Hand-over note: visit to an online pool-supply brand

They want a suction-side pool cleaner: a head on the end of the pool hose that crawls over the floor by itself while the filter pump draws dirt through it. Their buyers own private pools in tile, vinyl or fibreglass, and nobody installs it for them. Most of their returns are "arrived broken" or "sits in a corner". Volume is 30,000 a year.

What they need:
- Runs on the pump alone: 0.08 bar of suction at the head, 75 to 115 litres a minute.
- Cleans a strip at least 340 mm wide.
- Takes sand, leaves and pieces up to 20 mm across without jamming.
- Takes a new course at least once a minute, untouched.
- Dropped in from the side, it lands right way up.
- Fits standard 1.5 inch (38 mm) pool hose, which must not twist up as the head turns.
- Owners haul it out by the hose: allow a 100 N pull at the connection.
- Takes the brand's pole handle, which has an 8 mm tongue and a 4 mm cross pin.
- The head, hose connection upright, fits inside 440 x 270 x 250 mm. The carton must survive a 1 m drop.
- Under 2.3 kg with one hose section.
- Lives in chlorinated water and strong sun.
- Owners change worn pieces with an ordinary screwdriver.

Cost aim: 30 dollars ex works, with one hose section.

Our side: we are a plastics moulder with our own toolroom, and we assemble by hand. Large moulds have to open straight, because we can afford side cores only in tools for fist-sized pieces. There is no welding line.

## Design

**Crawling on suction alone**

The pump gives me 8 kPa and 75 to 115 l/min, which is 8,000 Pa × 0.00125 to 0.0019 m³/s, or 10 to 15 W. A turbine geared to wheels could use that. It would need a rotor on fast bearings in sandy water, two driven wheels and still something to steer, and 30 dollars doesn't carry all of that. I choose a rocker instead. A crescent hangs on a shaft across the water chamber. When one tip lies on its wall, all the water passes the other tip and throws it over. The blows shake the head, and bristles that lean 12 degrees with their tips trailing turn the shaking into travel. I count on 500 cycles a minute, so 1,000 blows.

The crescent swings 18 degrees each way. At the end of a stroke its open side stands 27 mm from the wall. The narrowest bore after that is the swivel's neck, at 31 mm. Both pass a 20 mm piece.

The crescent is 56 mm wide and about 79 mm across, so suction lifts it with 56 × 79 × 0.008 = 35 N. The 6 mm shaft rests in blocks 39 and 110 mm from that load and bows about 0.12 mm under it. Ribs in the shroud bear on both blocks from above, because this load points up.

A rubber skirt ends 2.5 mm above the floor. Its edge is about 850 mm long, so if all the water passes under it, the speed there is 0.6 to 0.9 m/s. At the top flow, ½ × 1,000 × 0.9² is 400 Pa over 0.037 m² of body, or 15 N holding the head down. Leaks will take some of it.

**Getting out of corners**

I could leave steering to the drag of the hose, but nothing then guarantees a new course each minute. So the rocker also winds a cam, which presses a brush on the floor 90 mm off centre. That side rises and the head pivots.

Twelve face teeth on the rocker step a ratchet by 30 degrees a cycle, out of 36 available. A drum then turns at 42 rpm. Four meshes of 13 to 32 teeth give 37 to 1, so the cam turns once in 53 seconds. Two meshes would need wheels of 79 teeth. At module 1.25 that is 99 mm, and on a shaft 66 mm above the floor such a wheel would cut through the deck at 40 mm. The four-mesh train folds back and forth between two shafts 28.1 mm apart, and its three idlers are one moulding.

The cam has two lobes, with strokes of 8 and 7 mm. The first 4.5 mm closes the gap to the floor.

- **Lift brush:** with 16 N on the head and the far bristles as hinge, it needs 16 × 188 / 278 = 11 N. The return spring adds up to 6.6 N. I size for 25 N.
- **Cam:** the nose's centre is 13 mm off the shaft, so 25 N makes about 0.33 N m, or 9 N mm at the drum without friction. With friction I estimate 22 N mm.
- **Clutch:** a spring holds the ratchet gear in mesh with 2.3 to 3 N (0.36 N/mm × 6.3 to 8.1 mm). I estimate that it slips at 35 to 73 N mm, depending on friction.
- **Rocker:** I count on 0.15 N m, so it can always make the clutch slip.
- **Last mesh, blocked:** 73 × 37 = 2.7 N m without losses is 134 N on a tooth. Over 5.9 mm of face that is roughly 55 MPa. Acetal takes that once, but the slipping clutch repeats it 500 times a minute, so the last mesh needs a wider face, worked out for fatigue.

Gears, drum, cam and blocks are acetal, which runs wet on steel without grease. The shafts and springs are 316 stainless. A 0.3 mm strip of 301 spring steel stops the drum from running back. The rocker is copolyester, for toughness under the blows. Loose acetal seals in its sides are drawn against the chamber walls, and grit can push them back.

**A shell from moulds that open straight**

Shroud, bumper and nose plate are ASA, for the sun. The hidden lower body and chamber cap are ABS. Most walls are 2.4 to 2.6 mm. Moulding suits 30,000 a year, and every large tool opens straight. Snap hooks get their barbs from blades of the core that pass through windows. Only the swivel's two small pieces have side cores.

Leaning holes can't be cored in such a tool. I make the brush ring a separate piece and drill its holes at 12 degrees. Its 440 or so tufts are staple-set in blind holes 4 mm wide and 6 mm deep. It snaps into the shroud on eight hooks. The bumper reaches 50 mm ahead of the shroud's rim, so it meets the pool wall first.

Steel on one side would sink the head crooked. A foam float under the dome and two in the nose correct that. I estimate 1.1 N of weight under water, with the centre of buoyancy 2 mm above the centre of mass.

**The hose end**

The hose plugs on a 38 mm spigot. Its socket turns all round on a 46 mm ball and tilts about 17 degrees each way. Two teeth in the socket overlap the ball by 0.7 mm. The ball locks into the shroud by a quarter turn, so it can be packed beside the head, and a drop doesn't load it in its seat. Two lugs carry the pull: 100 N / (2 × 12 × 3.2 mm) is 1.3 MPa. The pole lugs on the socket leave 9 mm, with 4.5 mm holes.

**Putting it together, and taking it apart**

1. The ratchet strip, lift spring and lift brush go into the lower body.
2. The long shaft is threaded with rocker, clutch, drum, idler and cam, shut by the second end block and lowered in. The cap clips over it.
3. Two idlers lie in saddles until the short shaft lifts them. One screw in a groove keeps that shaft.
4. The skirt goes on its pins.
5. Bumper, float and brush ring are fixed to the shroud, and six screws from below join the halves.
6. The centre brushes snap in after them and hide two of those screws. A slot beside each hook admits a screwdriver blade. Swivel and hose go on last.

There are no cables. The hose, screws and bristle filament are bought.

**Check against the brief**

- **Strip of 340 mm:** met. The outer tufts sweep 381 mm.
- **Size:** met, at about 394 x 235 x 217 mm of the 440 x 270 x 250 allowed.
- **Mass under 2.3 kg:** I estimate 1.9 kg; to be weighed.
- **Running at 0.08 bar and 75 l/min:** to be tested on tile, vinyl and fibreglass, starting included.
- **Pieces of 20 mm:** not met. The chamber passes them at the end of a stroke, but at mid-stroke only 12 mm is open on each side. Before that they must part two rows of bristles, lift the skirt and slide under a body that stands just 20 mm off the floor. Before release the body must stand more than 20 + 2 = 22 mm up, to clear the piece and the folded skirt, and the rocker must be less than 79 - 2 × 8 = 63 mm across. Bristle length, skirt depth, cam stroke and the rocker's swing and torque then have to be worked out anew, and the passage tried with sand, leaves and 20 mm pieces. None of these changes is in the model yet: its body still stands 20 mm up and its rocker is still about 79 mm across.
- **New course each minute:** a lobe comes every 26 seconds at 500 cycles. Whether each one turns the head is to be tested, once the last mesh is widened. The clutch is the weak spot, since the 22 N mm needed and the 35 at which it may slip are both estimates.
- **Landing upright:** to be tested; 2 mm is a small righting arm. If it falls short, the dome needs more foam and the lower body a weight.
- **Hose and pole handle:** the fits are met, with 38 mm for the hose, 9 mm for the 8 mm tongue and 4.5 mm for the 4 mm pin. Suction presses the socket on its ball with about 13 N, so whether it turns before the hose twists is to be tested.
- **Pull of 100 N:** the lugs hold, since ASA yields near 40 MPa. I estimate 160 N for the socket on its ball. That and the push-on cuff are to be tested; if the cuff slips, it needs a hose clip.
- **Drop of 1 m:** to be tested, once there is a carton; the model has none yet.
- **Sun and chlorine:** to be tested. Acetal suffers from both, so the socket needs a UV-stabilised grade, and if chlorine attacks the acetal pieces, they need another plastic. 301 resists chlorides less well than 316, and the strip flexes 1,000 times a minute. If it cracks, a more resistant spring alloy must replace it. The strip is cheap and comes out once a centre brush is off.
- **Screwdriver service:** met for brush ring, centre brushes, skirt and bumper, with a cross-head driver and a flat blade. The lift brush comes out only after the long shaft is unsnapped and lifted off it, and a new rocker means pulling an end block off that shaft. Both are to be tested. A line in the leaflet must still tell owners that two of the six body screws sit under the centre brushes.
- **30 dollars:** not costed. Straight-opening tools, no motor, one idler used three times and identical end blocks and centre brushes serve it.

design.py (build123d, millimetres) builds the pieces and their assembly, and ends with product, the parts list, where each made piece names the folder of its shop programs. Its other words: bodies: what moves as one, the first standing still; joins: how the copies of a body hold; joints: a tree, each at 0 in the pose drawn; holds_by: the pair that keeps a setting, or hand, or load; lifted: off the floor for this move; flexible: thin and springy; stops: copies that meet at the end of a range; couples: gears, screws, belts and cables; followers: pushed along until they touch; springs: their two ends; order: each copy with the way it comes from, and how far; show: about six seconds of the product at work; slack: loose by nature, but captive; bends: pressed aside as the other moves; in_place: wound, tied or threaded where it sits; yearly: how many are made in a year; spec: the ratings, loads, sizes and flows of such a product; turn: leaves its place by turning; drives: what moves each axis. Part 1 of 2:

FILE: design.py
"""Suction-side pool cleaner with bristle drive, oscillator and cam steering. The bumper points to -y."""
import functools
import math

from build123d import *


# Outlines are lists of corners (x, y, radius), anticlockwise; a "half" is mirrored about x = 0.
DRAFT, LEAST_DRAFT = 0.6, 0.55  # degrees, on hidden ribs and on guides and bores

# Shroud
WALL = 2.6
RIM_HALF = [(0, -100, 850), (197, -72, 78), (197, 89.5, 32)]
RIM_Z, LEDGE_Z, SHROUD_DECK_Z, RIM_DRAFT, LEDGE_WIDTH = 24, 46, 52, 5, 5.2
DOME_ROWS = [  # z, apex y, front corner x and y, flank x, rear corner x and y
    (44, -93, 115, -62, 135, 143, 83),
    (74, -92, 111, -57, 131, 139, 76),
    (104, -86, 106, -50, 126, 133, 58),
    (134, -58, 99, -38, 118, 122, 29),
]
DOME_RADII, DOME_FLANK_Y, CREASE_RADIUS = (250, 30, 100, 16), 0, 3
CROWN_Z, CROWN_Y, CROWN_ACROSS, CROWN_ALONG = 130, -22, 380, 420
SEAT_Z, SEAT_D = 130.6, 58
SEAT_BLEND = [(30.6, 128.3), (34.5, 125.8)]  # the hollow blend from the seat into the dome passes through these
AIR_HOLE_X, AIR_HOLE_Y, AIR_HOLE_D = 50, 2, 3
FRONT_RIBS = [(10, -82.5), (31, -81), (52, -78), (63, -78), (73, -78), (83, -78), (93, -78)]  # x, inner edge
FRONT_RIB_THICK, RING_RIB = 1.4, (77.3, 78.7, -100, -74)  # the brush ring's front wall bears on the last
REAR_PILOTS, SIDE_PILOTS, PILOT_PLAY = (40, 110, 155), (0, 50), 0.15  # ribs in the rim that centre the brush ring
POST_RIB, LEFT_BLOCK_RIB = (105, 111, -1, 1), (-43, -37, -0.8, 0.8)  # they bear on the posts and the end blocks
COLLAR_Z, COLLAR_D, KEYWAY_WIDTH, LUG_STOP = 119, 57, 12.6, (22, 26.6, -10, -6.15)  # bayonet collar
# A float under the dome, behind and right of the neck, offsets the steel of the train. With the two inserts of the nose it leaves the flooded head
# 1.1 N heavy, and its centre of buoyancy 2 mm above its centre of mass, so that it sinks bristles down
DOME_FLOAT = [(-58, 12, 6), (20, 12, 0), (20, -30, 0), (80, -30, 10), (80, 46.5, 8), (-58, 46.5, 4)]
DOME_FLOAT_Z, DOME_FLOAT_BORE, DOME_FLOAT_VENT, FOAM_SQUEEZE = 104.6, 65.4, 10, 0.4

# Bumper
BUMPER_HALF = [(0, -152, 900), (185, -127, 58), (195.1, -25, 400), (195.1, 87.6, 30)]
BUMPER_DRAFT, BUMPER_END_X, BUMPER_Z = 7, 112, LEDGE_Z + 0.1
WING_SPAN = (200, -145, 92)  # half width, front and rear of the net of heights below
WING_NET = [(120, 81, 64, 51), (140, 113, 105, 86), (156, 124, 106, 88), (150, 123, 106, 88), (118, 95, 83, 68)]
SHOULDER_FRONT, SHOULDER_REAR, SHOULDER_FROM_Y, SHOULDER_TO_Y = 3, 15, -135, 10
CHIN_Y, CHIN_RADIUS = -108, 58
OPENING_HALF = [(0, -94, 240), (108, -51, 30), (127, 0, 100), (141, 100, 0)]
PANEL_ROWS = [  # y, height in the middle, valley x and z
    (-152, 82, 37, 77), (-129, 91, 50, 84), (-106, 100, 61, 90), (-83, 108, 70, 95), (-60, 115, 77, 98), (-37, 121, 82, 100)]
PANEL_BEVEL = 27
BADGE_Y, BADGE_LENGTH, BADGE_WIDTH, BADGE_THICK, BADGE_PAD = -108, 54, 19, 0.8, 2.4
POCKET_RIM = [(99, -113, 4), (156, -103, 24), (166, -30, 280), (158, 46, 6), (144, 46, 6), (137, -25, 200)]
POCKET_FOOT = [(121, -96, 7), (147, -95, 12), (155, -55, 100), (155, -22, 5), (141, -22, 5), (135, -50, 80)]
POCKET_FOOT_Z, POCKET_BLEND = 54, 2
DRAIN_NOTCH, DRAIN_NOTCH_HEIGHT, SIDE_NOTCH_Y, SIDE_NOTCH_D = (186, 200, -33, -19), 2, 31, 5  # they let the water out between bumper and shroud
BUMPER_EDGE, SPRUE_HOLE_D = 1.6, 6  # the round on its lower edge; the sprue is drilled out under the badge
NOSE_VENT = [(71, -131, 0.8), (84, -125, 1), (95, -112, 1), (82, -114, 1)]
NOSE_VENT_HOLE = [(74, -128.6, 0.5), (83, -124.4, 0.6), (85.5, -121, 0.6), (80, -120, 0.6)]
SIDE_SLOT = [(173.5, -38, 1.4), (177, -38, 1.4), (173, 10, 300), (166, 47, 1.4), (162.5, 47, 1.4), (169.5, 10, 300)]
SIDE_WINDOWS, SIDE_WINDOW_SIZE = [(173.5, -20), (168.5, 25)], (6, 9)
BUMPER_SCREW = (181.5, 3)  # outside the skirt, where a driver reaches it once the brush ring is pulled out
PLATE_HALF_LENGTH, PLATE_REAR_Y, PLATE_THICK, PLATE_TOP_Z = 154, -105, 2.4, 68
PLATE_SCREWS, PLATE_SCREW_Y, PLATE_TAB_HALF, PLATE_WALL_HALF = (-88, -40, 40, 88), -98.5, 6, 100
# Two buoyant inserts of 13 cm3 trim the nose, so that the head's weight under water falls in the middle of the bristles
FLOAT_X, FLOAT_LENGTH, FLOAT_Y, FLOAT_TOP_Z, FLOAT_PEG_X, FLOAT_PEG_Y, FLOAT_PEG_D = 62, 56, (-124, -109), 66, 20, -116.5, 4
NOSE_RIBS, NOSE_RIB_THICK = (14, 52, 72), 1.1  # ribs in the bumper that back the nose plate and keep the inserts on their pegs

# Tapping screws for plastics, ST4.2 and ST2.9
SCREW_D, PILOT_D, CLEAR_D, BOSS_D, BODY_SCREW_LENGTH, BUMPER_SCREW_LENGTH = 4.2, 3.4, 4.6, 8.4, 16, 25
SET_SCREW_D, SET_PILOT_D, SET_BOSS_D, SET_SCREW_LENGTH = 2.9, 2.3, 5.8, 9.5

# Lower body
BODY_HALF = [(173.5, -55.5, 56), (173.5, 55.5, 18)]
BODY_WALL, BODY_Z, PIN_Z, DECK_Z = 2.5, 20, 28, 40
UNDER_DECK_Z = DECK_Z - BODY_WALL
END_OPENING = [(119, -50, 5), (133, -46.5, 25), (144, -39, 4), (144, 47, 5), (119, 47, 5)]
END_PAD_Y, END_PAD_HEIGHT, BAY_RADIUS, SCALLOP_Y, SCALLOP_D, SCALLOP_DEPTH = (-14, 6), 2, 3, 12, 24, 1.5
CROSS_RIB_X, SOCKET_HALF = 101.5, 13.2
AXIS_Z, SHAFT_D, BORE_D = 66, 6, 6.2
CHAMBER_X, CHAMBER_Y, CHAMBER_OUT_X, CHAMBER_OUT_Y, CHAMBER_DRAFT = 31.1, 51.5, 34.2, 54.5, 0.6
TOWERS = [(44, 44), (-44, 44), (44, -44), (-44, -44), (66, 36), (-66, 36)]
TOWER_SIDE, TOWER_WALL, TOWER_Z, TOWER_DRAFT = 14.6, 2.2, 94, 0.6
# The long shaft's end blocks lie against the chamber's left wall and in the right post; their bosses bound the stack between them
POST_X, POST_Y, BLOCK_SIDE, BLOCK_BOSS, BLOCK_LENGTH, BLOCK_FLOOR = (102, 117), 8.9, 12, 4, 9.8, 2.5
STACK_X, BLOCK_GRIP_D, BLOCK_GRIP, BLOCK_HOOK_SIZE, MOUTH_CHAMFER = (-30.35, 100.55), 5.92, 3.5, (8, 2.2), 0.8
CLIP_X, CLIP_Y, CLIP_WIDTH, CLIP_THICK, BARB, CATCH_GAP = 39, 26, 10, 2, 0.7, 0.2
RING_HOOK_SIZE, CENTRE_HOOK_SIZE = (10, 2), (10, 1.5)  # width and thickness
RING_BARB, RING_BARB_SLOPE = 1.2, 35  # the barbs' backs slope, so that a pull of some 90 N at one end pops the ring out
SKIRT_Z, SKIRT_THICK, PIN_D, PIN_LENGTH, PIN_HOLE_D = (2.5, 36), 2, 4, 2.2, 3.6
STOP_STRIPS = [(40, -1), (-40, -1), (45, 1), (-45, 1), (112, 1), (-112, 1)]  # x, front or rear

LEAN, TUFT_PITCH, TUFT_HOLE_D, TUFT_DEPTH, TUFT_SQUEEZE, TUFT_TIP_D, BRUSH_PLATE = 12, 5.6, 4, 6, 0.04, 5.4, 3
TUFT_FLOOR = 2  # the leaning holes are drilled blind: the staple clamps the tuft's fold on this floor, which bears the head's load
RING_HALF = [(173.5, -59.2, 56), (173.5, 55.5, 18)]
RING_OUTER_HALF = [(192.8, -78.5, 75.3), (192.8, 85.5, 30)]
RING_Z, RING_WALL, RING_DRAFT, RING_GAP, ROW_OFFSETS = 26, 2.5, 3, 2.5, (8, 14.2)  # rows are placed at the floor of their holes
REAR_ROW_LENGTH, REAR_ROW_Y, REAR_STRIP_LEAN = 295, (75.2, 80.4), 18
CENTRE_X, CENTRE_Z, CENTRE_HOOK_Y, CENTRE_PLAY = 66, 24, -6, 0.25
CENTRE_OUTLINE = [(-10.4, -51, 3), (10.4, -51, 3), (10.4, 51, 3), (-1, 51, 2), (-10.4, 39, 2)]
CENTRE_CORNER = [(-14.5, 38.2, 0), (-3.1, 52.8, 0), (-14.5, 52.8, 0)]  # the socket's wall follows the cut corner, which keys the brush
CENTRE_TUFTS = [(x, -44.6 + 9.3 * k) for x, count in ((-4.2, 9), (4.2, 10)) for k in range(count)]
CENTRE_TIP_D, CENTRE_WALL, TUFT_BOSS = 6.5, 1.7, (-3.4, 3.4, -3.4, 4.6, 3.3)
WELL_X, WELL_Y, WELL_TOP_Z, WELL_RADIUS = (79.9, 101.5), 51.5, 43.5, 3
LIFT_OUTLINE = [(91, -47.5, 2), (101, -47.5, 2), (101, 47.5, 2), (80.4, 47.5, 2), (80.4, -21, 2), (91, -21, 1)]
LIFT_Z, LIFT_CLEAR, LIFT_TOP_Z, LIFT_LUG_Z, LIFT_WALL = 27, 4.5, 44, 47, 1.8
LIFT_ROWS = [(84.5, -17, 11), (90.7, -14, 10), (96.6, -43.5, 16)]  # x, first y, tufts
SPRING_POST, SPRING_POST_D, SHELF_Z, SHELF_SIDE, LUG_D, LUG_BORE, LUG_HEIGHT = (85.3, -43.5), 4.4, 23, 9.2, 9.6, 5.6, 8
SHELF_RECESS = (81.5, 87.8, -45.7, -41.3, 2.1)
# The spring lifts the brush at its front end, so a tall fin at the rear runs in a channel and keeps it from cocking:
# over that length it would jam only at a friction of 0.6. Fin and round-nosed follower are one rib
SPINE_X, SPINE_THICK, FOLLOWER_R, FIN_FOOT_Y = 93.5, 3.2, 8, 28
GUIDE_Z, GUIDE_Y, GUIDE_PLAY, CHANNEL_WALL, GUSSET_Y = 88, WELL_Y - 0.55, 0.3, 2.6, 26
LIFT_SPRING = dict(wire=0.7, outer=8.5, active_coils=10, free_length=31, fitted_length=LIFT_LUG_Z - SHELF_Z)

# Oscillator: a crescent hung under the long shaft, which strikes the chamber at SWING each way
OSC_HALF_WIDTH, OSC_DROP, OSC_RADIUS, OSC_HALF_THICK, SLOT_HALF, SWING = 28, 51, 35.5, 4.5, 1.9, 18
HUB_D, CROWN_D, CROWN_BORE, CROWN_GAP = 11.6, 25, 17.8, 0.4  # on the right a wide tube round the hub carries the face teeth
OSC_CELLS, OSC_WEB, CELL_RIB_ANGLE = 5, 2.4, 4.5  # coring under the seals
HUB_WEB = [(-6, -10.8), (22.7, -27), (19.7, -20), (12.7, 0), (19.7, 20), (22.7, 27), (-6, 10.8)]  # ties the hub to the crescent
STRIKE_Y = CHAMBER_Y - 0.2
OSC_ANGLE = SWING + math.degrees(math.asin((STRIKE_Y - OSC_HALF_THICK - OSC_DROP * math.sin(math.radians(SWING))) / OSC_RADIUS))
SEAL_WIDTH, SEAL_HALF, SEAL_X = 13, 1.55, 17.5

# Steering train along the shafts
RATCHET_X, RATCHET_TEETH, RATCHET_RISE, RATCHET_DISC, RATCHET_D, RATCHET_HUB = 34.6, 12, 1.8, 4.2, 31, 8
DRIVE_FLANK, TOOTH_CREST, TOOTH_GAP, TOOTH_RING = 11.5, 1.8, 2, (9.3, 12.1)  # degrees of a face tooth's pitch, the rest being its ramp; its radii
DOGS, DOG_RADII, DOG_WIDTH, DOG_LENGTH, DOG_PLAY = 3, (12.9, 15.3), 7, 5.2, 0.15  # the drum's dogs lie outside the teeth, so their friction can't lock the clutch
DRUM_X, DRUM_LENGTH, DRUM_SOCKET, DRUM_SOCKET_D, DRUM_TEETH, DRUM_ROOT, DRUM_TIP = 41, 11.3, 8.5, 18.6, 24, 11.8, 13
TAB_X, TAB_WIDTH, TAB_BLADE, TAB_THICK, TAB_Z, TAB_ANGLE, TAB_PRELOAD = 47, 8, 5.5, 0.3, 30, -21, 0.17
TAB_FOOT_X, TAB_FOOT_HEIGHT, TAB_SLOT = 10.4, 6, 2.1  # the foot lies in a notch of the centre brush, which traps it
TAB_PADS, TAB_PAD_X, TAB_PAD_Z = [(0.5, 8.2), (12.6, 19.3)], (46.3, 55.2), 28
DRUM_PHASE = 4.8  # degrees; the tab drops behind a tooth some 5 degrees before the forward stroke ends
CLUTCH_SPRING = dict(wire=0.7, outer=12, active_coils=4, free_length=17, fitted_length=DRUM_X + DRUM_SOCKET - RATCHET_X - RATCHET_DISC)
MODULE, PINION, WHEEL, SHIFT, BACKLASH = 1.25, 13, 32, 0.3, 0.2
WHEEL_WIDTH, PINION_WIDTH, IDLER_PITCH, WEB, GEAR_HUB_D, LEAD_IN = 5, 8, 14, 2.4, 10, 0.4
SHORT_Y = -MODULE * (PINION + WHEEL) / 2
SHORT_IDLER_X, LONG_IDLER_X = 53.9, 61
CAM_X, CAM_WHEEL_WIDTH, CAM_LENGTH, CAM_BASE = LONG_IDLER_X + IDLER_PITCH, 7.2, 23, 13  # the wide wheel keeps the lobes clear of the last pinion's end
CAM_LOBES, CAM_POSE = [(21, 8), (20, 7)], 2  # each lobe's reach and nose radius; teeth by which the wheel is set on, so that the large lobe comes next
LIFT_STROKE = round(CAM_LOBES[0][0] - CAM_BASE, 1)
LIFT_EAR_Z, HUB_LEFT_END = GUIDE_Z + LIFT_STROKE + 0.5, STACK_X[0] + 0.05
IDLER_LENGTH, DRUM_HUB_END, CAM_HUB_END = IDLER_PITCH - 0.15, LONG_IDLER_X - DRUM_X - 0.1, STACK_X[1] - CAM_X - 0.1
BLOCK_END, BLOCK_BORE = BLOCK_BOSS + BLOCK_LENGTH, BLOCK_BOSS + BLOCK_LENGTH - BLOCK_FLOOR
LONG_SHAFT_LENGTH, SHORT_SHAFT_LENGTH, SHAFT_CHAMFER = round(STACK_X[1] - STACK_X[0] + 2 * BLOCK_BORE, 1), 42.5, 0.5
SADDLE_THICK, SADDLE_GAP = 2.4, 0.5  # the two front idlers lie in saddles until the short shaft lifts them clear
CRADLES = [(53.6, 51.4, 47), (82, 84.2, 90)]  # x of each cradle's two faces, and of its bridge's far end
SHORT_SHAFT_X, SET_SCREW_X = CRADLES[0][2] + 0.1, (CRADLES[1][1] + CRADLES[1][2]) / 2
GROOVE_D, GROOVE_WIDTH, GROOVE_Z = 4.6, 1.6, SET_SCREW_X - SHORT_SHAFT_X  # the set screw's tip bears in this groove
SET_SCREW_Z = AXIS_Z + GROOVE_D / 2 + SET_SCREW_LENGTH

# Chamber cap
CAP_WALL, CAP_EAVE_Z, CAP_ROOF_Z, CAP_NECK_Z, CAP_LIP = 2.4, 77, 104, 123, 3
CAP_FLANGE, CAP_FOOT, CAP_SPIGOT = (-34, 34, -54.2, 54.2, 4), (-33.1, 33.1, -51.7, 51.7, 4), (-30.3, 30.3, -50.8, 50.8, 2.5)

# Swivel and hose. The spigot takes 1.5 inch (38 mm) pool hose.
BALL_Z, BALL_R, STEM_R, STEM_Z, LUG_R, FLANGE_R, EAR_X, NECK_R, NECK_Z = 155, 23, 24.5, 114, 27, 28.5, 39, 15.5, 141
SLIT_ANGLE, TONGUE_SLIT, TONGUE_ROOT_Z, DETENT_R = 17.5, 1.8, 130, 25.13  # two spring tongues in the stem click into the collar's keyways
SWIVEL_TILT, SOCKET_PLAY, SPIGOT_R, SPIGOT_END = 15, 0.12, 19, 62
SEAT_R, LIP_R, LIP_Z, BALL_TOP, SEAM_WIDTH, SEAM_HEIGHT = BALL_R + SOCKET_PLAY, 23.9, -9, 12, 0.6, 0.15
# The socket's mouth is clear of the ball but for two teeth, so it springs oval to let it through: some 160 N on and off.
# The side core that forms the teeth leaves a window between the pole lugs, which the ball covers from within
TOOTH_Z, WINDOW_Z = -6.1, 6.2
POLE_LUG_Y, POLE_LUG_Z, POLE_LUG_GAP, POLE_LUG_THICK, POLE_PIN_D = 38.5, 5.5, 9, 3.4, 4.5
POLE_LUG_SIDE = [(20, LIP_Z), (26.6, LIP_Z), (26.6, -3.5), (44, -2.5), (44, 12.5), (20, 13.5)]
CUFF_FROM, CUFF_TO, HOSE_ROOT_R, HOSE_RIB_R, HOSE_PITCH, HOSE_WALL = 40, 67, 21.4, 23, 5.6, 1.1
CUFF_STRETCH = 0.5  # the soft cuff's bore is that much under the spigot
RIB_PROFILE = [(0, 0), (0.16, 0.62), (0.38, 1), (0.62, 1), (0.84, 0.62)]  # share of the pitch, share of the rib's height
HEAD_CUFF = [(21.2, CUFF_FROM - CUFF_TO), (23.8, -15), (24.6, -14), (24.6, -1.2), (23.6, -0.2)]  # radius, and place along the hose from its first or last rib
END_CUFF = [(HOSE_ROOT_R, 0), (24.9, 0.6), (24.9, 14), (20, 15), (20, 17), (24.2, 30), (24.8, 45)]
END_CUFF_BORE = [(HOSE_ROOT_R - HOSE_WALL, 0), (18.5, 17), (22.2, 30), (22.8, 45)]
HOSE_PATH = [(7, 60, 283), (20, 130, 312), (49, 208, 289), (112, 264, 207), (181, 272, 132), (242, 262, 85), (301, 243, 52),
             (360, 220, 34), (417, 196, 27), (474, 177, 25), (523, 167, 25)]


def tan(degrees):
    return math.tan(math.radians(degrees))


def polar(radius, degrees):
    return radius * math.cos(math.radians(degrees)), radius * math.sin(math.radians(degrees))


def both_sides(half):
    """The whole outline from its right half."""
    return [*half, *((-x, y, r) for x, y, r in reversed(half) if x)]


def rectangle(x0, x1, y0, y1, radius=0):
    (x0, x1), (y0, y1) = sorted((x0, x1)), sorted((y0, y1))
    return [(x0, y0, radius), (x1, y0, radius), (x1, y1, radius), (x0, y1, radius)]


def square(x, y, side, radius=0):
    return rectangle(x - side / 2, x + side / 2, y - side / 2, y + side / 2, radius)


def outline(corners, z=0, inset=0):
    """A closed wire of lines and corner arcs at height z, moved inward by inset."""
    bends = []
    for before, (x, y, radius), after in zip(corners[-1:] + corners[:-1], corners, corners[1:] + corners[:1]):
        come, go = Vector(x - before[0], y - before[1]).normalized(), Vector(after[0] - x, after[1] - y).normalized()
        turn = math.atan2(come.cross(go).Z, come.dot(go))
        inward = Vector(-come.Y - go.Y, come.X + go.X).normalized()
        corner = Vector(x, y, z) + inward * (inset / math.cos(turn / 2))
        radius = radius and max(radius - math.copysign(1, turn) * inset, 0.2)
        leg, sag = radius * math.tan(abs(turn) / 2), math.copysign(radius / math.cos(turn / 2) - radius, turn)
        bends.append((corner - come * leg, corner + inward * sag, corner + go * leg))
    edges = []
    for bend, following in zip(bends, bends[1:] + bends[:1]):
        if (bend[0] - bend[2]).length > 1e-6:
            edges.append(Edge.make_three_point_arc(*bend))
        edges.append(Edge.make_line(bend[2], following[0]))
    return Wire(edges)


def prism(corners, z0, z1, draft=0.0, inset=0.0):
    """An outline extruded from z0 to z1, up or down, narrowing by the draft."""
    if not draft:
        return Solid.extrude(Face(outline(corners, z0, inset)), (0, 0, z1 - z0))
    return Solid.make_loft([outline(corners, z0, inset), outline(corners, z1, inset + abs(z1 - z0) * tan(draft))], ruled=True)


def peg(x, y, diameter, z0, z1, draft=0.0):
    """A round boss or core pin from z0 to z1, narrowing by the draft."""
    base, height = Plane((x, y, z0), x_dir=(1, 0, 0), z_dir=(0, 0, z1 - z0)), abs(z1 - z0)
    return Solid.make_cone(diameter / 2, diameter / 2 - height * tan(draft), height, base) if draft else Solid.make_cylinder(diameter / 2, height, base)


def across(profile, x0, x1):
    """A side profile of (y, z) points extruded along x."""
    return Solid.extrude(Face(Wire.make_polygon([(x0, y, z) for y, z in profile])), (x1 - x0, 0, 0))


def pair(*shapes):
    """Each shape and its mirror image on the other side."""
    return [copy for shape in shapes for copy in (shape, shape.mirror(Plane.YZ))]


def one(shape):
    """The main solid of a boolean's result."""
    return max(Compound(shape).solids() if isinstance(shape, list) else shape.solids(), key=lambda solid: solid.volume)


def turned(points):
    """A section of (r, z) points revolved about z; a pair of points in a list is an arc through the first to the second."""
    edges, here = [], Vector(points[0][0], 0, points[0][1])
    for step in [*points[1:], points[0]]:
        way = [Vector(r, 0, z) for r, z in (step if isinstance(step, list) else [step])]
        edges.append(Edge.make_three_point_arc(here, *way) if len(way) == 2 else Edge.make_line(here, way[0]))
        here = way[-1]
    return Solid.revolve(Face(Wire(edges)), 360, Axis.Z)


def along_x(diameter, x0, x1, y=0.0, z=AXIS_Z):
    return Solid.make_cylinder(diameter / 2, x1 - x0, Plane((x0, y, z), z_dir=(1, 0, 0)))


def hook(width, thick, z0, catch_z, barb=BARB, slope=0):
    """A snap arm behind the plane y = 0, with its barb toward +y. It leans by the mould's draft, and the barb's back rises by the slope."""
    back, tip_z = (catch_z - z0) * tan(DRAFT), catch_z + (barb + 0.1) * tan(slope)
    top = tip_z + 2 + 2 * barb
    side = [(-back, z0), (0, catch_z), (barb + 0.1, tip_z), (barb + 0.1, tip_z + 0.6), (-0.6, top), (0.1 - thick, top), (-thick - back, z0)]
    return one(across(side, -width, width) & prism(rectangle(-width / 2, width / 2, -5, 5), z0 - 0.1, top + 1, LEAST_DRAFT))


def facing(x, y, degrees, z=0.0):
    """A place whose +y points in the plan direction given."""
    return Pos(x, y, z) * Rot(0, 0, degrees - 90)


# ---------------------------------------------------------------- shroud and bumper


@functools.cache
def dome(depth=0.0):
    """The dome's body, less a skin of that depth."""
    sections = []
    for z, apex, corner_x, corner_y, flank_x, rear_x, rear_y in DOME_ROWS:
        points = [(0, apex), (corner_x, corner_y), (flank_x, DOME_FLANK_Y), (rear_x, rear_y)]
        lean = 1.2 if z > CROWN_Z else 1
        sections.append(outline(both_sides([(*p, r) for p, r in zip(points, DOME_RADII)]), z - depth, depth * lean))
    radius, top, half = CROWN_ACROSS - depth, CROWN_Z - depth, 160
    edge = top - radius + math.sqrt(radius**2 - half**2)
    arch = Edge.make_three_point_arc((-half, CROWN_Y, edge), (0, CROWN_Y, top), (half, CROWN_Y, edge))
    foot = Wire.make_polygon([(half, CROWN_Y, edge), (half, CROWN_Y, 0), (-half, CROWN_Y, 0), (-half, CROWN_Y, edge)], close=False)
    pivot = Axis((0, CROWN_Y, CROWN_Z - CROWN_ALONG), (1, 0, 0))
    roof = Solid.revolve(Face(Wire([arch, *foot.edges()])).rotate(pivot, -20), 40, pivot)
    body = one(Solid.make_loft(sections) & roof)
    crease = [e for e in body.edges() if e.bounding_box().min.Z > DOME_ROWS[1][0]]
    return body if depth else body.fillet(CREASE_RADIUS, crease)


def wing_height(x, y):
    """The height of the bumper's top: a Bezier patch over WING_NET."""
    half, front, rear = WING_SPAN

    def blend(values, t):
        n = len(values) - 1
        return sum(v * math.comb(n, k) * t**k * (1 - t) ** (n - k) for k, v in enumerate(values))

    return blend([blend(row[:0:-1] + row, (x + half) / (2 * half)) for row in WING_NET], (y - front) / (rear - front))


@functools.cache
def wing(depth=0.0):
    """The bumper's horseshoe body, less a skin of that depth: wall, shoulder and top, lofted round the outline."""
    path = outline([(0, BUMPER_HALF[-1][1], 0), *[(-x, y, r) for x, y, r in BUMPER_HALF[:0:-1]], *BUMPER_HALF])
    start, count, sections = (BUMPER_END_X - 3 * depth) / path.length, 57, []
    for k in range(count):
        t = start + (1 - 2 * start) * k / (count - 1)
        foot, along = path.position_at(t), path.tangent_at(t)
        hub = Vector(0.4 * foot.X, 0.25 * foot.Y) * (1 - 0.05 * depth)
        aim = (hub - foot).normalized()
        slant = 1 / abs(aim.cross(along).Z)

        def on_wall(z):
            return foot + aim * slant * (depth + (z - LEDGE_Z) * tan(BUMPER_DRAFT)) + Vector(0, 0, z)

        def on_top(p):
            return Vector(p.X, p.Y, wing_height(p.X, p.Y) - 1.06 * depth)

        corner = on_wall(LEDGE_Z)
        for _ in range(4):
            corner = on_wall(on_top(corner).Z)
        grown = min(max((foot.Y - SHOULDER_FROM_Y) / (SHOULDER_TO_Y - SHOULDER_FROM_Y), 0), 1)
        radius = SHOULDER_FRONT + (SHOULDER_REAR - SHOULDER_FRONT) * math.sin(grown * math.pi / 2) ** 2 - 0.7 * depth
        low, high, eave = on_wall(LEDGE_Z - 6 - depth), on_wall(corner.Z - radius), on_top(corner + aim * slant * radius)
        top = [on_top(eave + (hub - eave) * (i / 5)) for i in range(6)]
        inner = Vector(hub.X, hub.Y, low.Z)
        sections.append(Wire([Edge.make_line(low, high), Edge.make_bezier(high, corner, eave), Edge.make_spline(top, parameters=list(range(6))),
                              Edge.make_line(top[-1], inner), Edge.make_line(inner, low)]))
    return Solid.make_loft(sections)


@functools.cache
def scoop(depth=0.0):
    """What is taken out of the nose to leave the crowned panel between two bevels."""
    sections = []
    for y, crown, valley_x, valley_z in PANEL_ROWS:
        drop = 1.08 * depth
        valley, rise = Vector(valley_x, y, valley_z - drop), crown - valley_z
        near = valley + Vector(-valley_x, 0, 2 * rise) * 0.1
        bevel = Vector(1, 0, tan(PANEL_BEVEL))
        right = [near, valley, valley + bevel * 4, valley + bevel * 42, valley + bevel * 42 + Vector(0, 0, 25)]
        left = [Vector(-p.X, p.Y, p.Z) for p in right]
        sections.append(Wire([Edge.make_bezier(left[0], Vector(0, y, 2 * (crown - drop) - near.Z), near), Edge.make_bezier(*right[:3]),
                              *Wire.make_polygon(right[2:] + left[:1:-1], close=False).edges(), Edge.make_bezier(*left[2::-1])]))
    return Solid.make_loft(sections)


@functools.cache
def bumper_body(depth=0.0):
    return one(wing(depth) - scoop(depth))


def pocket(grow=0.0, below=2.0):
    """The funnel of the right-hand pocket, from under its foot to above the wing."""
    def level(z):
        shares = [(z - POCKET_FOOT_Z) / (wing_height(x, y) - POCKET_FOOT_Z) for x, y, _ in POCKET_RIM]
        return outline([tuple(a + (b - a) * s for a, b in zip(low, high)) for low, high, s in zip(POCKET_FOOT, POCKET_RIM, shares)], z, -grow)

    return Solid.make_loft([level(POCKET_FOOT_Z - below), level(107)], ruled=True)


def chin(lift=0.0):
    """All that lies under the bumper's lower edge, which curves up at the nose."""
    z, reach = BUMPER_Z + lift, 260
    centre = Vector(-reach, CHIN_Y, BUMPER_Z + CHIN_RADIUS)
    curve = [centre + Vector(0, *polar(CHIN_RADIUS - lift, -90 - angle)) for angle in (0, 20, 40)]
    rest = [curve[2], (-reach, -200, curve[2].Z), (-reach, -200, -20), (-reach, 150, -20), (-reach, 150, z), curve[0]]
    return Solid.extrude(Face(Wire([Edge.make_three_point_arc(*curve), *Wire.make_polygon(rest, close=False).edges()])), (2 * reach, 0, 0))


def opening(grow=0.0):
    return prism(both_sides(OPENING_HALF), 140, 30, -0.7, -grow)


def badge_seat():
    """The plane on which the badge lies."""
    (y0, z0, *_), (y1, z1, *_) = PANEL_ROWS[1], PANEL_ROWS[3]
    y, z = PANEL_ROWS[2][:2]
    slope = (z1 - z0) / (y1 - y0)
    return Plane((0, BADGE_Y, z + (BADGE_Y - y) * slope - 0.6), x_dir=(1, 0, 0), z_dir=(0, -slope, 1))


BADGE = rectangle(-BADGE_LENGTH / 2, BADGE_LENGTH / 2, -BADGE_WIDTH / 2, BADGE_WIDTH / 2, BADGE_WIDTH / 2 - 0.1)

CORNER_CENTRE = (BODY_HALF[0][0] - BODY_HALF[0][2], BODY_HALF[0][1] + BODY_HALF[0][2])


def on_corner(degrees, out=0.0):
    """A point on the lower body's front corner, or that far outside it."""
    x, y = polar(BODY_HALF[0][2] + out, degrees)
    return CORNER_CENTRE[0] + x, CORNER_CENTRE[1] + y


def mirrored_places(spots):
    """Places at (x, y, direction), and their counterparts on the left."""
    return [facing(side * x, y, angle if side > 0 else 180 - angle) for x, y, angle in spots for side in ((1, -1) if x else (1,))]


HOOK_OUT = RING_GAP - 0.1
RING_HOOKS = mirrored_places([(*on_corner(-86, HOOK_OUT), 94), (*on_corner(-25, HOOK_OUT), 155),
                              (BODY_HALF[0][0] + HOOK_OUT, 28, 180), (150, BODY_HALF[1][1] + HOOK_OUT, 270)])  # each faces another
BLOCK_TOP_Z = AXIS_Z + BLOCK_SIDE / 2


def shroud_base(depth=0.0):
    """The rim band and the deck above it, less a skin of that depth."""
    rim, below = both_sides(RIM_HALF), 2 * bool(depth)
    return [prism(rim, RIM_Z - below, LEDGE_Z - depth, RIM_DRAFT, depth - below * tan(RIM_DRAFT)),
            prism(rim, LEDGE_Z - depth - 1, SHROUD_DECK_Z - depth, RIM_DRAFT, LEDGE_WIDTH + depth)]


@functools.cache
def shroud_body(depth=0.0):
    return one(dome(depth).fuse(*shroud_base(depth)))


def swivel_bore():
    """The collar's bore with the two keyways for the swivel's lugs."""
    keyways = peg(0, 0, 2 * LUG_R + 0.7, COLLAR_Z - 4, SEAT_Z + 1, DRAFT) & prism(rectangle(-KEYWAY_WIDTH / 2, KEYWAY_WIDTH / 2, -40, 40), COLLAR_Z - 4, SEAT_Z + 1, DRAFT, -0.15)
    return one(peg(0, 0, 2 * STEM_R + 0.65, COLLAR_Z - 4, SEAT_Z + 1, DRAFT).fuse(one(keyways)))


def rim_ribs():
    """The ribs in the rim, cut back to the brush ring's wall."""
    half, (side_x, rear_y, _), foot_z = FRONT_RIB_THICK / 2, RIM_HALF[-1], RIM_Z + 3
    ribs = [prism(rectangle(x - half, x + half, RIM_HALF[0][1], y), foot_z, SHROUD_DECK_Z - 0.8, -DRAFT) for x, y in FRONT_RIBS]
    ribs += [prism(rectangle(x - half, x + half, rear_y - 6, rear_y), foot_z, LEDGE_Z - WALL / 2, -DRAFT) for x in REAR_PILOTS]
    ribs += [prism(rectangle(side_x - 6, side_x, y - half, y + half), foot_z, LEDGE_Z - WALL / 2, -DRAFT) for y in SIDE_PILOTS]
    ring = prism(both_sides(RING_OUTER_HALF), RING_Z, LEDGE_Z - WALL, RING_DRAFT, -PILOT_PLAY)
    return pair(*(one(rib - ring) for rib in ribs), prism(rectangle(*RING_RIB), LEDGE_Z - WALL, SHROUD_DECK_Z - 0.8, -DRAFT))


def make_shroud():
    deck_under, (hook_width, hook_thick) = SHROUD_DECK_Z - WALL, RING_HOOK_SIZE
    inside = [peg(x, y, BOSS_D, TOWER_Z, 135, -DRAFT) for x, y in TOWERS] + [peg(0, 0, COLLAR_D, COLLAR_Z, 135, -DRAFT)]
    left_x = (LEFT_BLOCK_RIB[0] + LEFT_BLOCK_RIB[1]) / 2
    inside += [prism(rectangle(*sizes), BLOCK_TOP_Z, 135, -LEAST_DRAFT) for sizes in (LEFT_BLOCK_RIB, (left_x - 0.8, left_x + 0.8, -4, 4))]
    inside += pair(prism(rectangle(*POST_RIB), BLOCK_TOP_Z, 135, -DRAFT)) + rim_ribs()
    window = rectangle(-hook_width / 2 - 0.5, hook_width / 2 + 0.5, -hook_thick - RING_BARB - 0.5, 0.1)
    with BuildPart() as shroud:
        add([shroud_body(), turned([(0, SEAT_Z), (SEAT_D / 2, SEAT_Z), SEAT_BLEND, (0, SEAT_BLEND[1][1])])])
        add(shroud_body(WALL), mode=Mode.SUBTRACT)
        add([solid for feature in inside for solid in (feature & shroud_body(WALL / 2)).solids()])
        add([Rot(0, 0, turn) * prism(rectangle(*LUG_STOP), COLLAR_Z + 1, COLLAR_Z - 3) for turn in (0, 180)])  # a stop for each lug
        add(swivel_bore(), mode=Mode.SUBTRACT)
        add([one(peg(x, y, PILOT_D, TOWER_Z, 130, LEAST_DRAFT) & shroud_body(0.85 * WALL)) for x, y in TOWERS], mode=Mode.SUBTRACT)
        add(pair(peg(AIR_HOLE_X, AIR_HOLE_Y, AIR_HOLE_D, 115, 135), peg(*BUMPER_SCREW, CLEAR_D, deck_under - 1, SHROUD_DECK_Z + 1)), mode=Mode.SUBTRACT)
        add([place * prism(window, deck_under - 1, SHROUD_DECK_Z + 1) for place in RING_HOOKS], mode=Mode.SUBTRACT)
    return shroud.part


def make_dome_float():
    """It is pushed on the three screw bosses that it spans, and leaves the air hole open"""
    boss_d = BOSS_D + 2 * (DOME_FLOAT_Z - TOWER_Z) * tan(DRAFT)
    holes = [(0, 0, DOME_FLOAT_BORE), (AIR_HOLE_X, AIR_HOLE_Y, DOME_FLOAT_VENT), *((x, y, boss_d - FOAM_SQUEEZE) for x, y in TOWERS if y > 0 and x > DOME_FLOAT[0][0])]
    with BuildPart() as foam:
        add(prism(DOME_FLOAT, DOME_FLOAT_Z, CROWN_Z, 1.5))
        add(dome(WALL + 0.4), mode=Mode.INTERSECT)
        add([peg(x, y, d, DOME_FLOAT_Z, CROWN_Z, -DRAFT) for x, y, d in holes], mode=Mode.SUBTRACT)
    return foam.part


def bumper_windows(grow=0.0):
    """The small openings that let the air out of the bumper."""
    width, length = SIDE_WINDOW_SIZE
    return pair(prism(NOSE_VENT_HOLE, 72, 110, 0, -grow), *(prism(rectangle(x - width / 2, x + width / 2, y - length / 2, y + length / 2, 0.8), 84, 110, 0, -grow) for x, y in SIDE_WINDOWS))


def drain_notches():
    return pair(prism(rectangle(*DRAIN_NOTCH), BUMPER_Z - 1, BUMPER_Z + DRAIN_NOTCH_HEIGHT), along_x(SIDE_NOTCH_D, *DRAIN_NOTCH[:2], SIDE_NOTCH_Y, BUMPER_Z))


def nose_rib(x):
    """A rib that comes down to the nose plate in front of an insert, and steps up over the insert."""
    rib = prism(rectangle(x - NOSE_RIB_THICK / 2, x + NOSE_RIB_THICK / 2, BUMPER_HALF[0][1], FLOAT_Y[1] - 2), BUMPER_Z, 110, -LEAST_DRAFT)
    return one(rib.cut(chin(PLATE_THICK + 0.15), prism(rectangle(x - 5, x + 5, FLOAT_Y[0] - 1, PLATE_SCREW_Y), LEDGE_Z, FLOAT_TOP_Z, DRAFT)))


def make_bumper():
    half_way = bumper_body(WALL / 2)
    bosses = [(x, PLATE_SCREW_Y, PLATE_TOP_Z) for x in PLATE_SCREWS] + [(side * BUMPER_SCREW[0], BUMPER_SCREW[1], SHROUD_DECK_Z) for side in (1, -1)]
    funnel, mouth = one(pocket(WALL, 0) & wing(WALL / 2)), pocket(0.3)

    def on_pocket_rim(point):
        return abs(point.Z - wing_height(point.X, point.Y)) < 0.4 and mouth.is_inside((abs(point.X), point.Y, point.Z))

    def on_front_edge(point):
        return point.Y < DRAIN_NOTCH[2] - 1 and chin(0.1).is_inside(point) and not wing(WALL / 2).is_inside(point)

    with BuildPart() as bumper:
        add(bumper_body())
        add([chin(), opening(), *drain_notches()], mode=Mode.SUBTRACT)
        fillet([edge for edge in bumper.edges() if on_front_edge(edge.position_at(0.5))], BUMPER_EDGE)
        add(bumper_body(WALL), mode=Mode.SUBTRACT)
        add(pair(funnel) + [one(peg(x, y, BOSS_D, z, 125, -DRAFT) & bumper_body(0.7 * WALL)) for x, y, z in bosses])
        add(pair(*(one(nose_rib(x) & bumper_body(0.7 * WALL)) for x in NOSE_RIBS)))
        add(pair(pocket()), mode=Mode.SUBTRACT)
        fillet([edge for edge in bumper.edges() if on_pocket_rim(edge.position_at(0.5))], POCKET_BLEND)
        add([one(peg(x, y, PILOT_D, z, 110, LEAST_DRAFT) & bumper_body(WALL)) for x, y, z in bosses], mode=Mode.SUBTRACT)
        add(pair(*(one(prism(shape, 72, 110) - half_way) for shape in (NOSE_VENT, SIDE_SLOT))), mode=Mode.SUBTRACT)
        add(bumper_windows(), mode=Mode.SUBTRACT)
        add(badge_seat() * prism(BADGE, 0, -BADGE_PAD, -35, -1.2))
        add([badge_seat() * prism(BADGE, 0, 3, -35, -0.3), peg(0, BADGE_Y, SPRUE_HOLE_D, PLATE_TOP_Z, SEAT_Z)], mode=Mode.SUBTRACT)
    return bumper.part


def make_badge():
    with BuildPart() as badge:
        with BuildSketch():
            SlotOverall(BADGE_LENGTH, BADGE_WIDTH)
        extrude(amount=BADGE_THICK)
    return badge.part


def make_nose_plate():
    lean, tab_z = (PLATE_TOP_Z - BUMPER_Z) * tan(1), PLATE_TOP_Z - PLATE_THICK
    front = PLATE_REAR_Y - PLATE_THICK
    with BuildPart() as plate:
        add(prism(both_sides(BUMPER_HALF), LEDGE_Z, PLATE_TOP_Z, BUMPER_DRAFT, WALL + 0.35))
        add(prism(rectangle(-PLATE_HALF_LENGTH, PLATE_HALF_LENGTH, -170, PLATE_REAR_Y, 14), LEDGE_Z, PLATE_TOP_Z), mode=Mode.INTERSECT)
        add(chin(PLATE_THICK), mode=Mode.INTERSECT)
        add(across([(front, BUMPER_Z), (PLATE_REAR_Y + 0.2, BUMPER_Z), (PLATE_REAR_Y + 0.2 + lean, PLATE_TOP_Z), (front + lean, PLATE_TOP_Z)], -PLATE_WALL_HALF, PLATE_WALL_HALF))
        add([prism(rectangle(x - PLATE_TAB_HALF, x + PLATE_TAB_HALF, PLATE_REAR_Y - 1, PLATE_SCREW_Y + PLATE_TAB_HALF, 1), tab_z, PLATE_TOP_Z) for x in PLATE_SCREWS])
        add([peg(x + dx, FLOAT_PEG_Y, FLOAT_PEG_D, BUMPER_Z + 1.6, 60, LEAST_DRAFT) for x in (FLOAT_X, -FLOAT_X) for dx in (FLOAT_PEG_X, -FLOAT_PEG_X)])
        add([chin(), *(peg(x, PLATE_SCREW_Y, CLEAR_D, tab_z - 1, PLATE_TOP_Z + 1) for x in PLATE_SCREWS)], mode=Mode.SUBTRACT)
    return plate.part


def make_bumper_insert():
    """A buoyant insert that lies on the nose plate"""
    with BuildPart() as insert:
        add(prism(rectangle(-FLOAT_LENGTH / 2, FLOAT_LENGTH / 2, *FLOAT_Y, 4), LEDGE_Z, FLOAT_TOP_Z, 1.5))
        fillet(insert.faces().sort_by(Axis.Z)[-1].edges(), 3)
        add([chin(PLATE_THICK), *(peg(x, FLOAT_PEG_Y, FLOAT_PEG_D + 0.1, BUMPER_Z + 1.6, 61, LEAST_DRAFT) for x in (FLOAT_PEG_X, -FLOAT_PEG_X))], mode=Mode.SUBTRACT)
    return insert.part


# ---------------------------------------------------------------- lower body, cap and skirt

SKIRT_PINS = mirrored_places([(0, BODY_HALF[0][1], -90), (80, BODY_HALF[0][1], -90), (*on_corner(-45), -45), (BODY_HALF[0][0], 15, 0),
                              *((x, BODY_HALF[1][1], 90) for x in (8, 80, 142))])
CAP_CLIPS = [facing(CLIP_X + CLIP_THICK, CLIP_Y, 0), facing(-CLIP_X - CLIP_THICK, -CLIP_Y, 180)]
CENTRE_HOOK = facing(CENTRE_OUTLINE[0][0], CENTRE_HOOK_Y, 180)
STOP_PLACES = [facing(x, side * BODY_HALF[1][1], side * 90) for x, side in STOP_STRIPS]
BLOCK_HOOK = facing(STACK_X[1] + BLOCK_END + 0.2, 0, 180)
TAB_Y = polar(DRUM_ROOT, TAB_ANGLE)[0] - TAB_PRELOAD
TAB_SLOT_Y = (TAB_Y + (TAB_THICK - TAB_SLOT) / 2, TAB_Y + (TAB_THICK + TAB_SLOT) / 2)


def skirt_pin(diameter, length):
    return Solid.make_cylinder(diameter / 2, length + 1, Plane((0, -1, PIN_Z), z_dir=(0, 1, 0)))


def chamber(top=AXIS_Z + 0.5):
    return prism(rectangle(-CHAMBER_X, CHAMBER_X, -CHAMBER_Y, CHAMBER_Y, BAY_RADIUS), BODY_Z - 0.5, top, CHAMBER_DRAFT)


def shaft_passages():
    """Where the end block's boss, on the left, and the oscillator's toothed tube, on the right, pass between chamber and cap."""
    tube_d = CROWN_D - 2 * CHAMBER_X * tan(LEAST_DRAFT)
    return [along_x(GEAR_HUB_D + 0.4, -CHAMBER_OUT_X - 0.2, -CHAMBER_X + 2), along_x(round(tube_d + 2 * CROWN_GAP, 1), CHAMBER_X - 2, CHAMBER_OUT_X + 2)]


def lift_well():
    return prism(rectangle(*WELL_X, -WELL_Y, WELL_Y, WELL_RADIUS), BODY_Z - 0.5, GUIDE_Z + 1, -LEAST_DRAFT, (WELL_TOP_Z + 1 - BODY_Z) * tan(LEAST_DRAFT))

def block_pocket(x0, x1):
    """The room for an end block, with a lead-in along its sides."""
    half, seat_z = BLOCK_SIDE / 2 + 0.1, AXIS_Z - BLOCK_SIDE / 2
    right = [(half, seat_z), (half + 0.11, BLOCK_TOP_Z - MOUTH_CHAMFER), (half + 0.11 + 2 * MOUTH_CHAMFER, BLOCK_TOP_Z + MOUTH_CHAMFER)]
    return across([*right, *((-y, z) for y, z in reversed(right))], x0, x1)


def saddle(x, teeth, shift, half):
    """A rib on the deck that is hollowed to the tips of a gear on the short shaft."""
    tip_d = MODULE * (teeth + 2 + 2 * shift)
    rib = prism(rectangle(x - SADDLE_THICK / 2, x + SADDLE_THICK / 2, SHORT_Y - half, SHORT_Y + half), DECK_Z - 1, AXIS_Z, DRAFT)
    return one(rib - along_x(tip_d + 2 * SADDLE_GAP, x - SADDLE_THICK, x + SADDLE_THICK, SHORT_Y))


def tower_room(x, y, grow=0.0):
    """The hollow in which a body screw sits."""
    return prism(square(x, y, TOWER_SIDE - 2 * TOWER_WALL, 1), UNDER_DECK_Z - 0.5, TOWER_Z - BODY_WALL + grow, TOWER_DRAFT, -grow)


def bridge_room(start, end, bottom):
    """The core's way up to the underside of a bridge over the short shaft."""
    top = AXIS_Z + BORE_D / 2
    half = BORE_D / 2 + (top - bottom) * tan(DRAFT)
    return across([(SHORT_Y - half, bottom), (SHORT_Y + half, bottom), (SHORT_Y + BORE_D / 2, top), (SHORT_Y - BORE_D / 2, top)], min(start, end), max(start, end))


def make_lower_body():
    body, root_z, bridge_z = both_sides(BODY_HALF), DECK_Z - 1, AXIS_Z + BORE_D / 2 + 3
    (end_x, front_y, front_r), (_, rear_y, rear_r), wall = *BODY_HALF, BODY_WALL - 0.1
    pad_z, seat_z = BODY_Z - END_PAD_HEIGHT, AXIS_Z - BLOCK_SIDE / 2

    def bay(corners):
        return prism(corners, pad_z, UNDER_DECK_Z, DRAFT)

    with BuildPart() as lower:
        add([prism(body, PIN_Z, BODY_Z, 1), prism(body, PIN_Z, DECK_Z, 1)])
        add(pair(one(prism(body, PIN_Z, pad_z, 1) & prism(rectangle(end_x - 10, end_x + 1, *END_PAD_Y), PIN_Z, pad_z, 3))))

        # Under the deck: the bays between the ribs, sockets of the centre brushes, holder of the ratchet tab
        rib_x, bay_y = CROSS_RIB_X + wall, rear_y - wall
        add(pair(bay([(rib_x, front_y + wall, BAY_RADIUS), (end_x - wall, front_y + wall, front_r - wall), (end_x - wall, bay_y, rear_r - wall), (rib_x, bay_y, BAY_RADIUS)]),
                 bay(rectangle(CHAMBER_OUT_X - 0.2, CENTRE_X - SOCKET_HALF + 0.2, -bay_y, bay_y, BAY_RADIUS)), prism(END_OPENING, UNDER_DECK_Z - 1, DECK_Z + 1)), mode=Mode.SUBTRACT)
        add([bay(rectangle(-CROSS_RIB_X - 0.2, 0.2 - CENTRE_X - SOCKET_HALF, -bay_y, bay_y, BAY_RADIUS)),
             *(along_x(SCALLOP_D, -CHAMBER_OUT_X, CHAMBER_OUT_X, y, BODY_Z + SCALLOP_DEPTH - SCALLOP_D / 2) for y in (SCALLOP_Y, -SCALLOP_Y)),
             prism(rectangle(TAB_PAD_X[0], CENTRE_X, TAB_PADS[0][0], TAB_PADS[1][1] + 5), BODY_Z - 1, TAB_PAD_Z, DRAFT)], mode=Mode.SUBTRACT)
        add([prism(rectangle(TAB_X - 6.8, CENTRE_X - 12, TAB_Y - 3.4, TAB_Y + 3.7), root_z, TAB_Z, DRAFT), *(prism(rectangle(*TAB_PAD_X, *ys, 0.8), root_z, TAB_PAD_Z, DRAFT) for ys in TAB_PADS)])
        add([prism(rectangle(TAB_PAD_X[0] + 2.2, TAB_PAD_X[1] - 2.2, *ys, 0.5), DECK_Z, TAB_PAD_Z + wall, 1) for ys in
             ((TAB_PADS[0][0] + 2.2, TAB_SLOT_Y[0] - 2.2), (TAB_SLOT_Y[1] + 2.2, TAB_PADS[1][1] - 2.2))], mode=Mode.SUBTRACT)  # cored from above
        for x in (CENTRE_X, -CENTRE_X):
            add([Pos(x, 0) * prism(CENTRE_OUTLINE, BODY_Z - 1, UNDER_DECK_Z, DRAFT, -CENTRE_PLAY - (CENTRE_Z - BODY_Z + 1) * tan(DRAFT)), Pos(x, 0) * prism(CENTRE_CORNER, BODY_Z - 1, UNDER_DECK_Z, DRAFT),
                 Pos(x, 0) * CENTRE_HOOK * prism(rectangle(-7, 7, -1, 4), BODY_Z - 1, UNDER_DECK_Z, DRAFT),
                 Pos(x, 0) * CENTRE_HOOK * prism(rectangle(-5.4, 5.4, -3.3, 0.1), UNDER_DECK_Z - 1, DECK_Z + 1)], mode=Mode.SUBTRACT)

        # Above the deck: chamber, well of the lift brush with its tall rear wall, screw towers, posts
        well_side = [(-rear_y, root_z), (rear_y, root_z), (rear_y, GUIDE_Z), (WELL_Y - 4, GUIDE_Z), (GUSSET_Y, WELL_TOP_Z), (-rear_y, WELL_TOP_Z)]
        add([prism(rectangle(-CHAMBER_OUT_X, CHAMBER_OUT_X, -CHAMBER_OUT_Y, CHAMBER_OUT_Y, 4), root_z, AXIS_Z, CHAMBER_DRAFT),
             one(prism(rectangle(*WELL_X, -WELL_Y, WELL_Y, WELL_RADIUS), root_z, GUIDE_Z, LEAST_DRAFT, -2.8) & across(well_side, CENTRE_X, POST_X[1])),
             *(prism(square(x, y, TOWER_SIDE, 3), root_z, TOWER_Z + 1.5, TOWER_DRAFT) for x, y in TOWERS),
             *pair(prism(rectangle(POST_X[0] - 0.3, POST_X[1] + 0.3, -POST_Y, POST_Y, 2), root_z, BLOCK_TOP_Z, DRAFT))])
        add([chamber(), lift_well(), *(tower_room(x, y) for x, y in TOWERS)], mode=Mode.SUBTRACT)
        mouth_z = AXIS_Z - MOUTH_CHAMFER  # a lead-in for the oscillator's seals
        add(prism(rectangle(-CHAMBER_X, CHAMBER_X, -CHAMBER_Y, CHAMBER_Y, BAY_RADIUS), mouth_z - 0.2, AXIS_Z + 0.2, -45, (mouth_z - BODY_Z + 0.5) * tan(CHAMBER_DRAFT) + 0.2), mode=Mode.SUBTRACT)
        add([tool for x, y in TOWERS for tool in (peg(x, y, CLEAR_D, TOWER_Z - 4, TOWER_Z + 1), peg(x, y, BOSS_D + 0.3, TOWER_Z, TOWER_Z + 2, -20))], mode=Mode.SUBTRACT)

        # The left end block drops between ribs beside the chamber, and the left post only props the shroud
        left_end, hollow = STACK_X[0] - BLOCK_END - 0.15, rectangle(POST_X[0] + 2.35, POST_X[1] - 2.15, -6.5, 6.5, 0.5)
        add(one(prism(rectangle(left_end - 2.7, -CHAMBER_OUT_X + 1, -POST_Y, POST_Y, 0.8), root_z, BLOCK_TOP_Z, DRAFT) - prism(rectangle(-CHAMBER_OUT_X - 0.1, 0, -rear_y, rear_y), AXIS_Z, BLOCK_TOP_Z)))
        add([block_pocket(left_end, -CHAMBER_OUT_X + 0.05), *(prism(rectangle(left_end, -CHAMBER_OUT_X + 0.05, side * 1.1, side * (BLOCK_SIDE / 2 + 0.1)), seat_z, DECK_Z, DRAFT) for side in (1, -1)),
             prism(hollow, UNDER_DECK_Z - 0.5, BLOCK_TOP_Z - BODY_WALL, DRAFT).mirror(Plane.YZ), *shaft_passages()], mode=Mode.SUBTRACT)

        # The right end block snaps into its post, against the lift spring
        add([block_pocket(STACK_X[1] + BLOCK_BOSS - 0.4, POST_X[1] + 1), prism(rectangle(POST_X[0] - 2, POST_X[0] + 4, -5.2, 5.2), seat_z + 0.5, seat_z + 14, -DRAFT),
             prism(hollow, UNDER_DECK_Z - 0.5, seat_z - BODY_WALL, DRAFT), BLOCK_HOOK * prism(rectangle(-4.5, 4.5, -0.05, 4.5), seat_z - BODY_WALL - 1, seat_z + 1)], mode=Mode.SUBTRACT)
        add(BLOCK_HOOK * hook(*BLOCK_HOOK_SIZE, seat_z - 0.5, BLOCK_TOP_Z + 0.1))

        # The short shaft lies in two cradles and passes under two bridges; the outer one takes the set screw
        (inner_face, inner_step, inner_end), (outer_face, outer_step, outer_end) = CRADLES
        add([prism(rectangle(inner_end - 2.5, inner_face + 0.25, SHORT_Y - 6.1, SHORT_Y + 6.1, 1), root_z, bridge_z, DRAFT),
             prism(rectangle(outer_face - 0.25, outer_end + 0.3, SHORT_Y - 6.3, SHORT_Y + 6.3, 1), DECK_Z, bridge_z, DRAFT),
             prism(rectangle(WELL_X[0] - 1, outer_end + 0.3, SHORT_Y - 6.3, SHORT_Y + 6.3, 1), DECK_Z, BODY_Z, DRAFT),
             peg(SET_SCREW_X, SHORT_Y, SET_BOSS_D, bridge_z - 1, SET_SCREW_Z - 0.8, DRAFT)])
        add([bridge_room(inner_step, inner_end, UNDER_DECK_Z - 0.5), bridge_room(outer_step, outer_end + 1, BODY_Z - 0.5),
             prism(rectangle(WELL_X[0] + 0.4, outer_step + 1, SHORT_Y - 3.6, SHORT_Y + 3.6), BODY_Z - 0.5, UNDER_DECK_Z, DRAFT),
             peg(SET_SCREW_X, SHORT_Y, SET_PILOT_D, AXIS_Z, AXIS_Z + 15)], mode=Mode.SUBTRACT)
        cradle_r = SHAFT_D / 2 + 0.08
        for x0, x1 in ((inner_step, inner_face + 1), (outer_face - 1, outer_step)):
            add([along_x(2 * cradle_r, x0, x1, SHORT_Y), across([(SHORT_Y + side * (cradle_r + flare), z) for side, flare, z in
                 ((-1, 0, AXIS_Z), (1, 0, AXIS_Z), (1, 0.08, bridge_z + 1), (-1, 0.08, bridge_z + 1))], x0, x1)], mode=Mode.SUBTRACT)
        for x in (SHORT_IDLER_X, SHORT_IDLER_X + IDLER_PITCH):
            add([saddle(x + WHEEL_WIDTH / 2, WHEEL, -SHIFT, 7.5), saddle(x + WHEEL_WIDTH + PINION_WIDTH / 2, PINION, SHIFT, 4)])

        # Channel of the lift brush's fin; shelf and post of the lift spring
        slot_half = SPINE_THICK / 2 + GUIDE_PLAY
        channel = prism(rectangle(SPINE_X - slot_half - CHANNEL_WALL - 0.6, SPINE_X + slot_half + CHANNEL_WALL + 0.6, LIFT_OUTLINE[2][1] + 0.5, WELL_Y + 2), BODY_Z, GUIDE_Z, LEAST_DRAFT)
        add(one(channel - prism(rectangle(SPINE_X - slot_half, SPINE_X + slot_half, 0, WELL_Y - 0.23), BODY_Z, GUIDE_Z, -LEAST_DRAFT)))
        add([prism(rectangle(WELL_X[0] - 1, SPRING_POST[0] + SHELF_SIDE / 2, SPRING_POST[1] - SHELF_SIDE / 2, SPRING_POST[1] + SHELF_SIDE / 2, 4), BODY_Z, SHELF_Z, 1),
             peg(*SPRING_POST, SPRING_POST_D, SHELF_Z - 1, LIFT_LUG_Z + 11, LEAST_DRAFT)])
        add(prism(rectangle(*SHELF_RECESS), BODY_Z, BODY_Z + 1.2, 3), mode=Mode.SUBTRACT)

        # Slot of the ratchet tab: three ribs pinch the strip, so that the mould's blade stays thick
        add([prism(rectangle(TAB_X - TAB_WIDTH / 2 - 0.15, TAB_X + TAB_WIDTH / 2 + 0.15, *TAB_SLOT_Y), TAB_Z - 1, DECK_Z + 1),
             prism(rectangle(TAB_X, TAB_X + TAB_FOOT_X, *TAB_SLOT_Y), TAB_Z + TAB_FOOT_HEIGHT, BODY_Z - 1, -DRAFT)], mode=Mode.SUBTRACT)
        add([prism(rectangle(TAB_X + x - 0.75, TAB_X + x + 0.75, *ys), TAB_Z, DECK_Z) for x, ys in
             ((-3.4, (TAB_Y - 1.5, TAB_Y + 0.04)), (3.4, (TAB_Y - 1.5, TAB_Y + 0.04)), (0, (TAB_Y + TAB_THICK - 0.04, TAB_Y + 1.8)))])

        # Clips of the cap, with the windows that form their barbs; pins and stop strips of the skirt
        add([place * hook(CLIP_WIDTH, CLIP_THICK, root_z, AXIS_Z + CAP_WALL + CATCH_GAP) for place in CAP_CLIPS])
        add([place * prism(rectangle(-5.5, 5.5, -0.3, 4.5), UNDER_DECK_Z - 1, DECK_Z + 0.01) for place in CAP_CLIPS], mode=Mode.SUBTRACT)
        add([place * skirt_pin(PIN_D, PIN_LENGTH) for place in SKIRT_PINS] + [place * prism(rectangle(-10, 10, -1, PIN_LENGTH), SKIRT_Z[1], SKIRT_Z[1] + 2) for place in STOP_PLACES])
    return lower.part


def cap_hood(depth=0.0):
    """The cap's hood and neck, less a skin of that depth."""
    foot = rectangle(*CAP_FOOT)
    levels = [outline(foot, AXIS_Z - 4 * bool(depth), depth), outline(foot, CAP_EAVE_Z - 0.35 * depth, depth + 0.2), outline(square(0, 0, 65, 22), CAP_ROOF_Z - depth, 0.4 * depth)]
    if depth:
        levels[2] = outline(rectangle(-32.5, 32.5, -33.5, 33.5, 22), CAP_ROOF_Z - depth, depth)
    return [Solid.make_loft(levels, ruled=True), peg(0, 0, COLLAR_D + 0.9 + 2 * (CAP_WALL - depth), CAP_ROOF_Z - 1 - depth, CAP_NECK_Z + depth, DRAFT)]


def make_chamber_cap():
    flange_z = AXIS_Z + CAP_WALL
    with BuildPart() as cap:
        add([*cap_hood(), prism(rectangle(*CAP_FLANGE), AXIS_Z, flange_z), prism(rectangle(*CAP_SPIGOT), AXIS_Z, AXIS_Z - CAP_LIP, 3)])
        add([place * prism(rectangle(-7.5, 7.5, -9, 3, 1), AXIS_Z, flange_z) for place in CAP_CLIPS])
        add([*cap_hood(CAP_WALL), *shaft_passages()], mode=Mode.SUBTRACT)
        add([place * prism(rectangle(-5.3, 5.3, -3.2, 0.1), AXIS_Z - 1, flange_z + 1) for place in CAP_CLIPS], mode=Mode.SUBTRACT)
    return cap.part
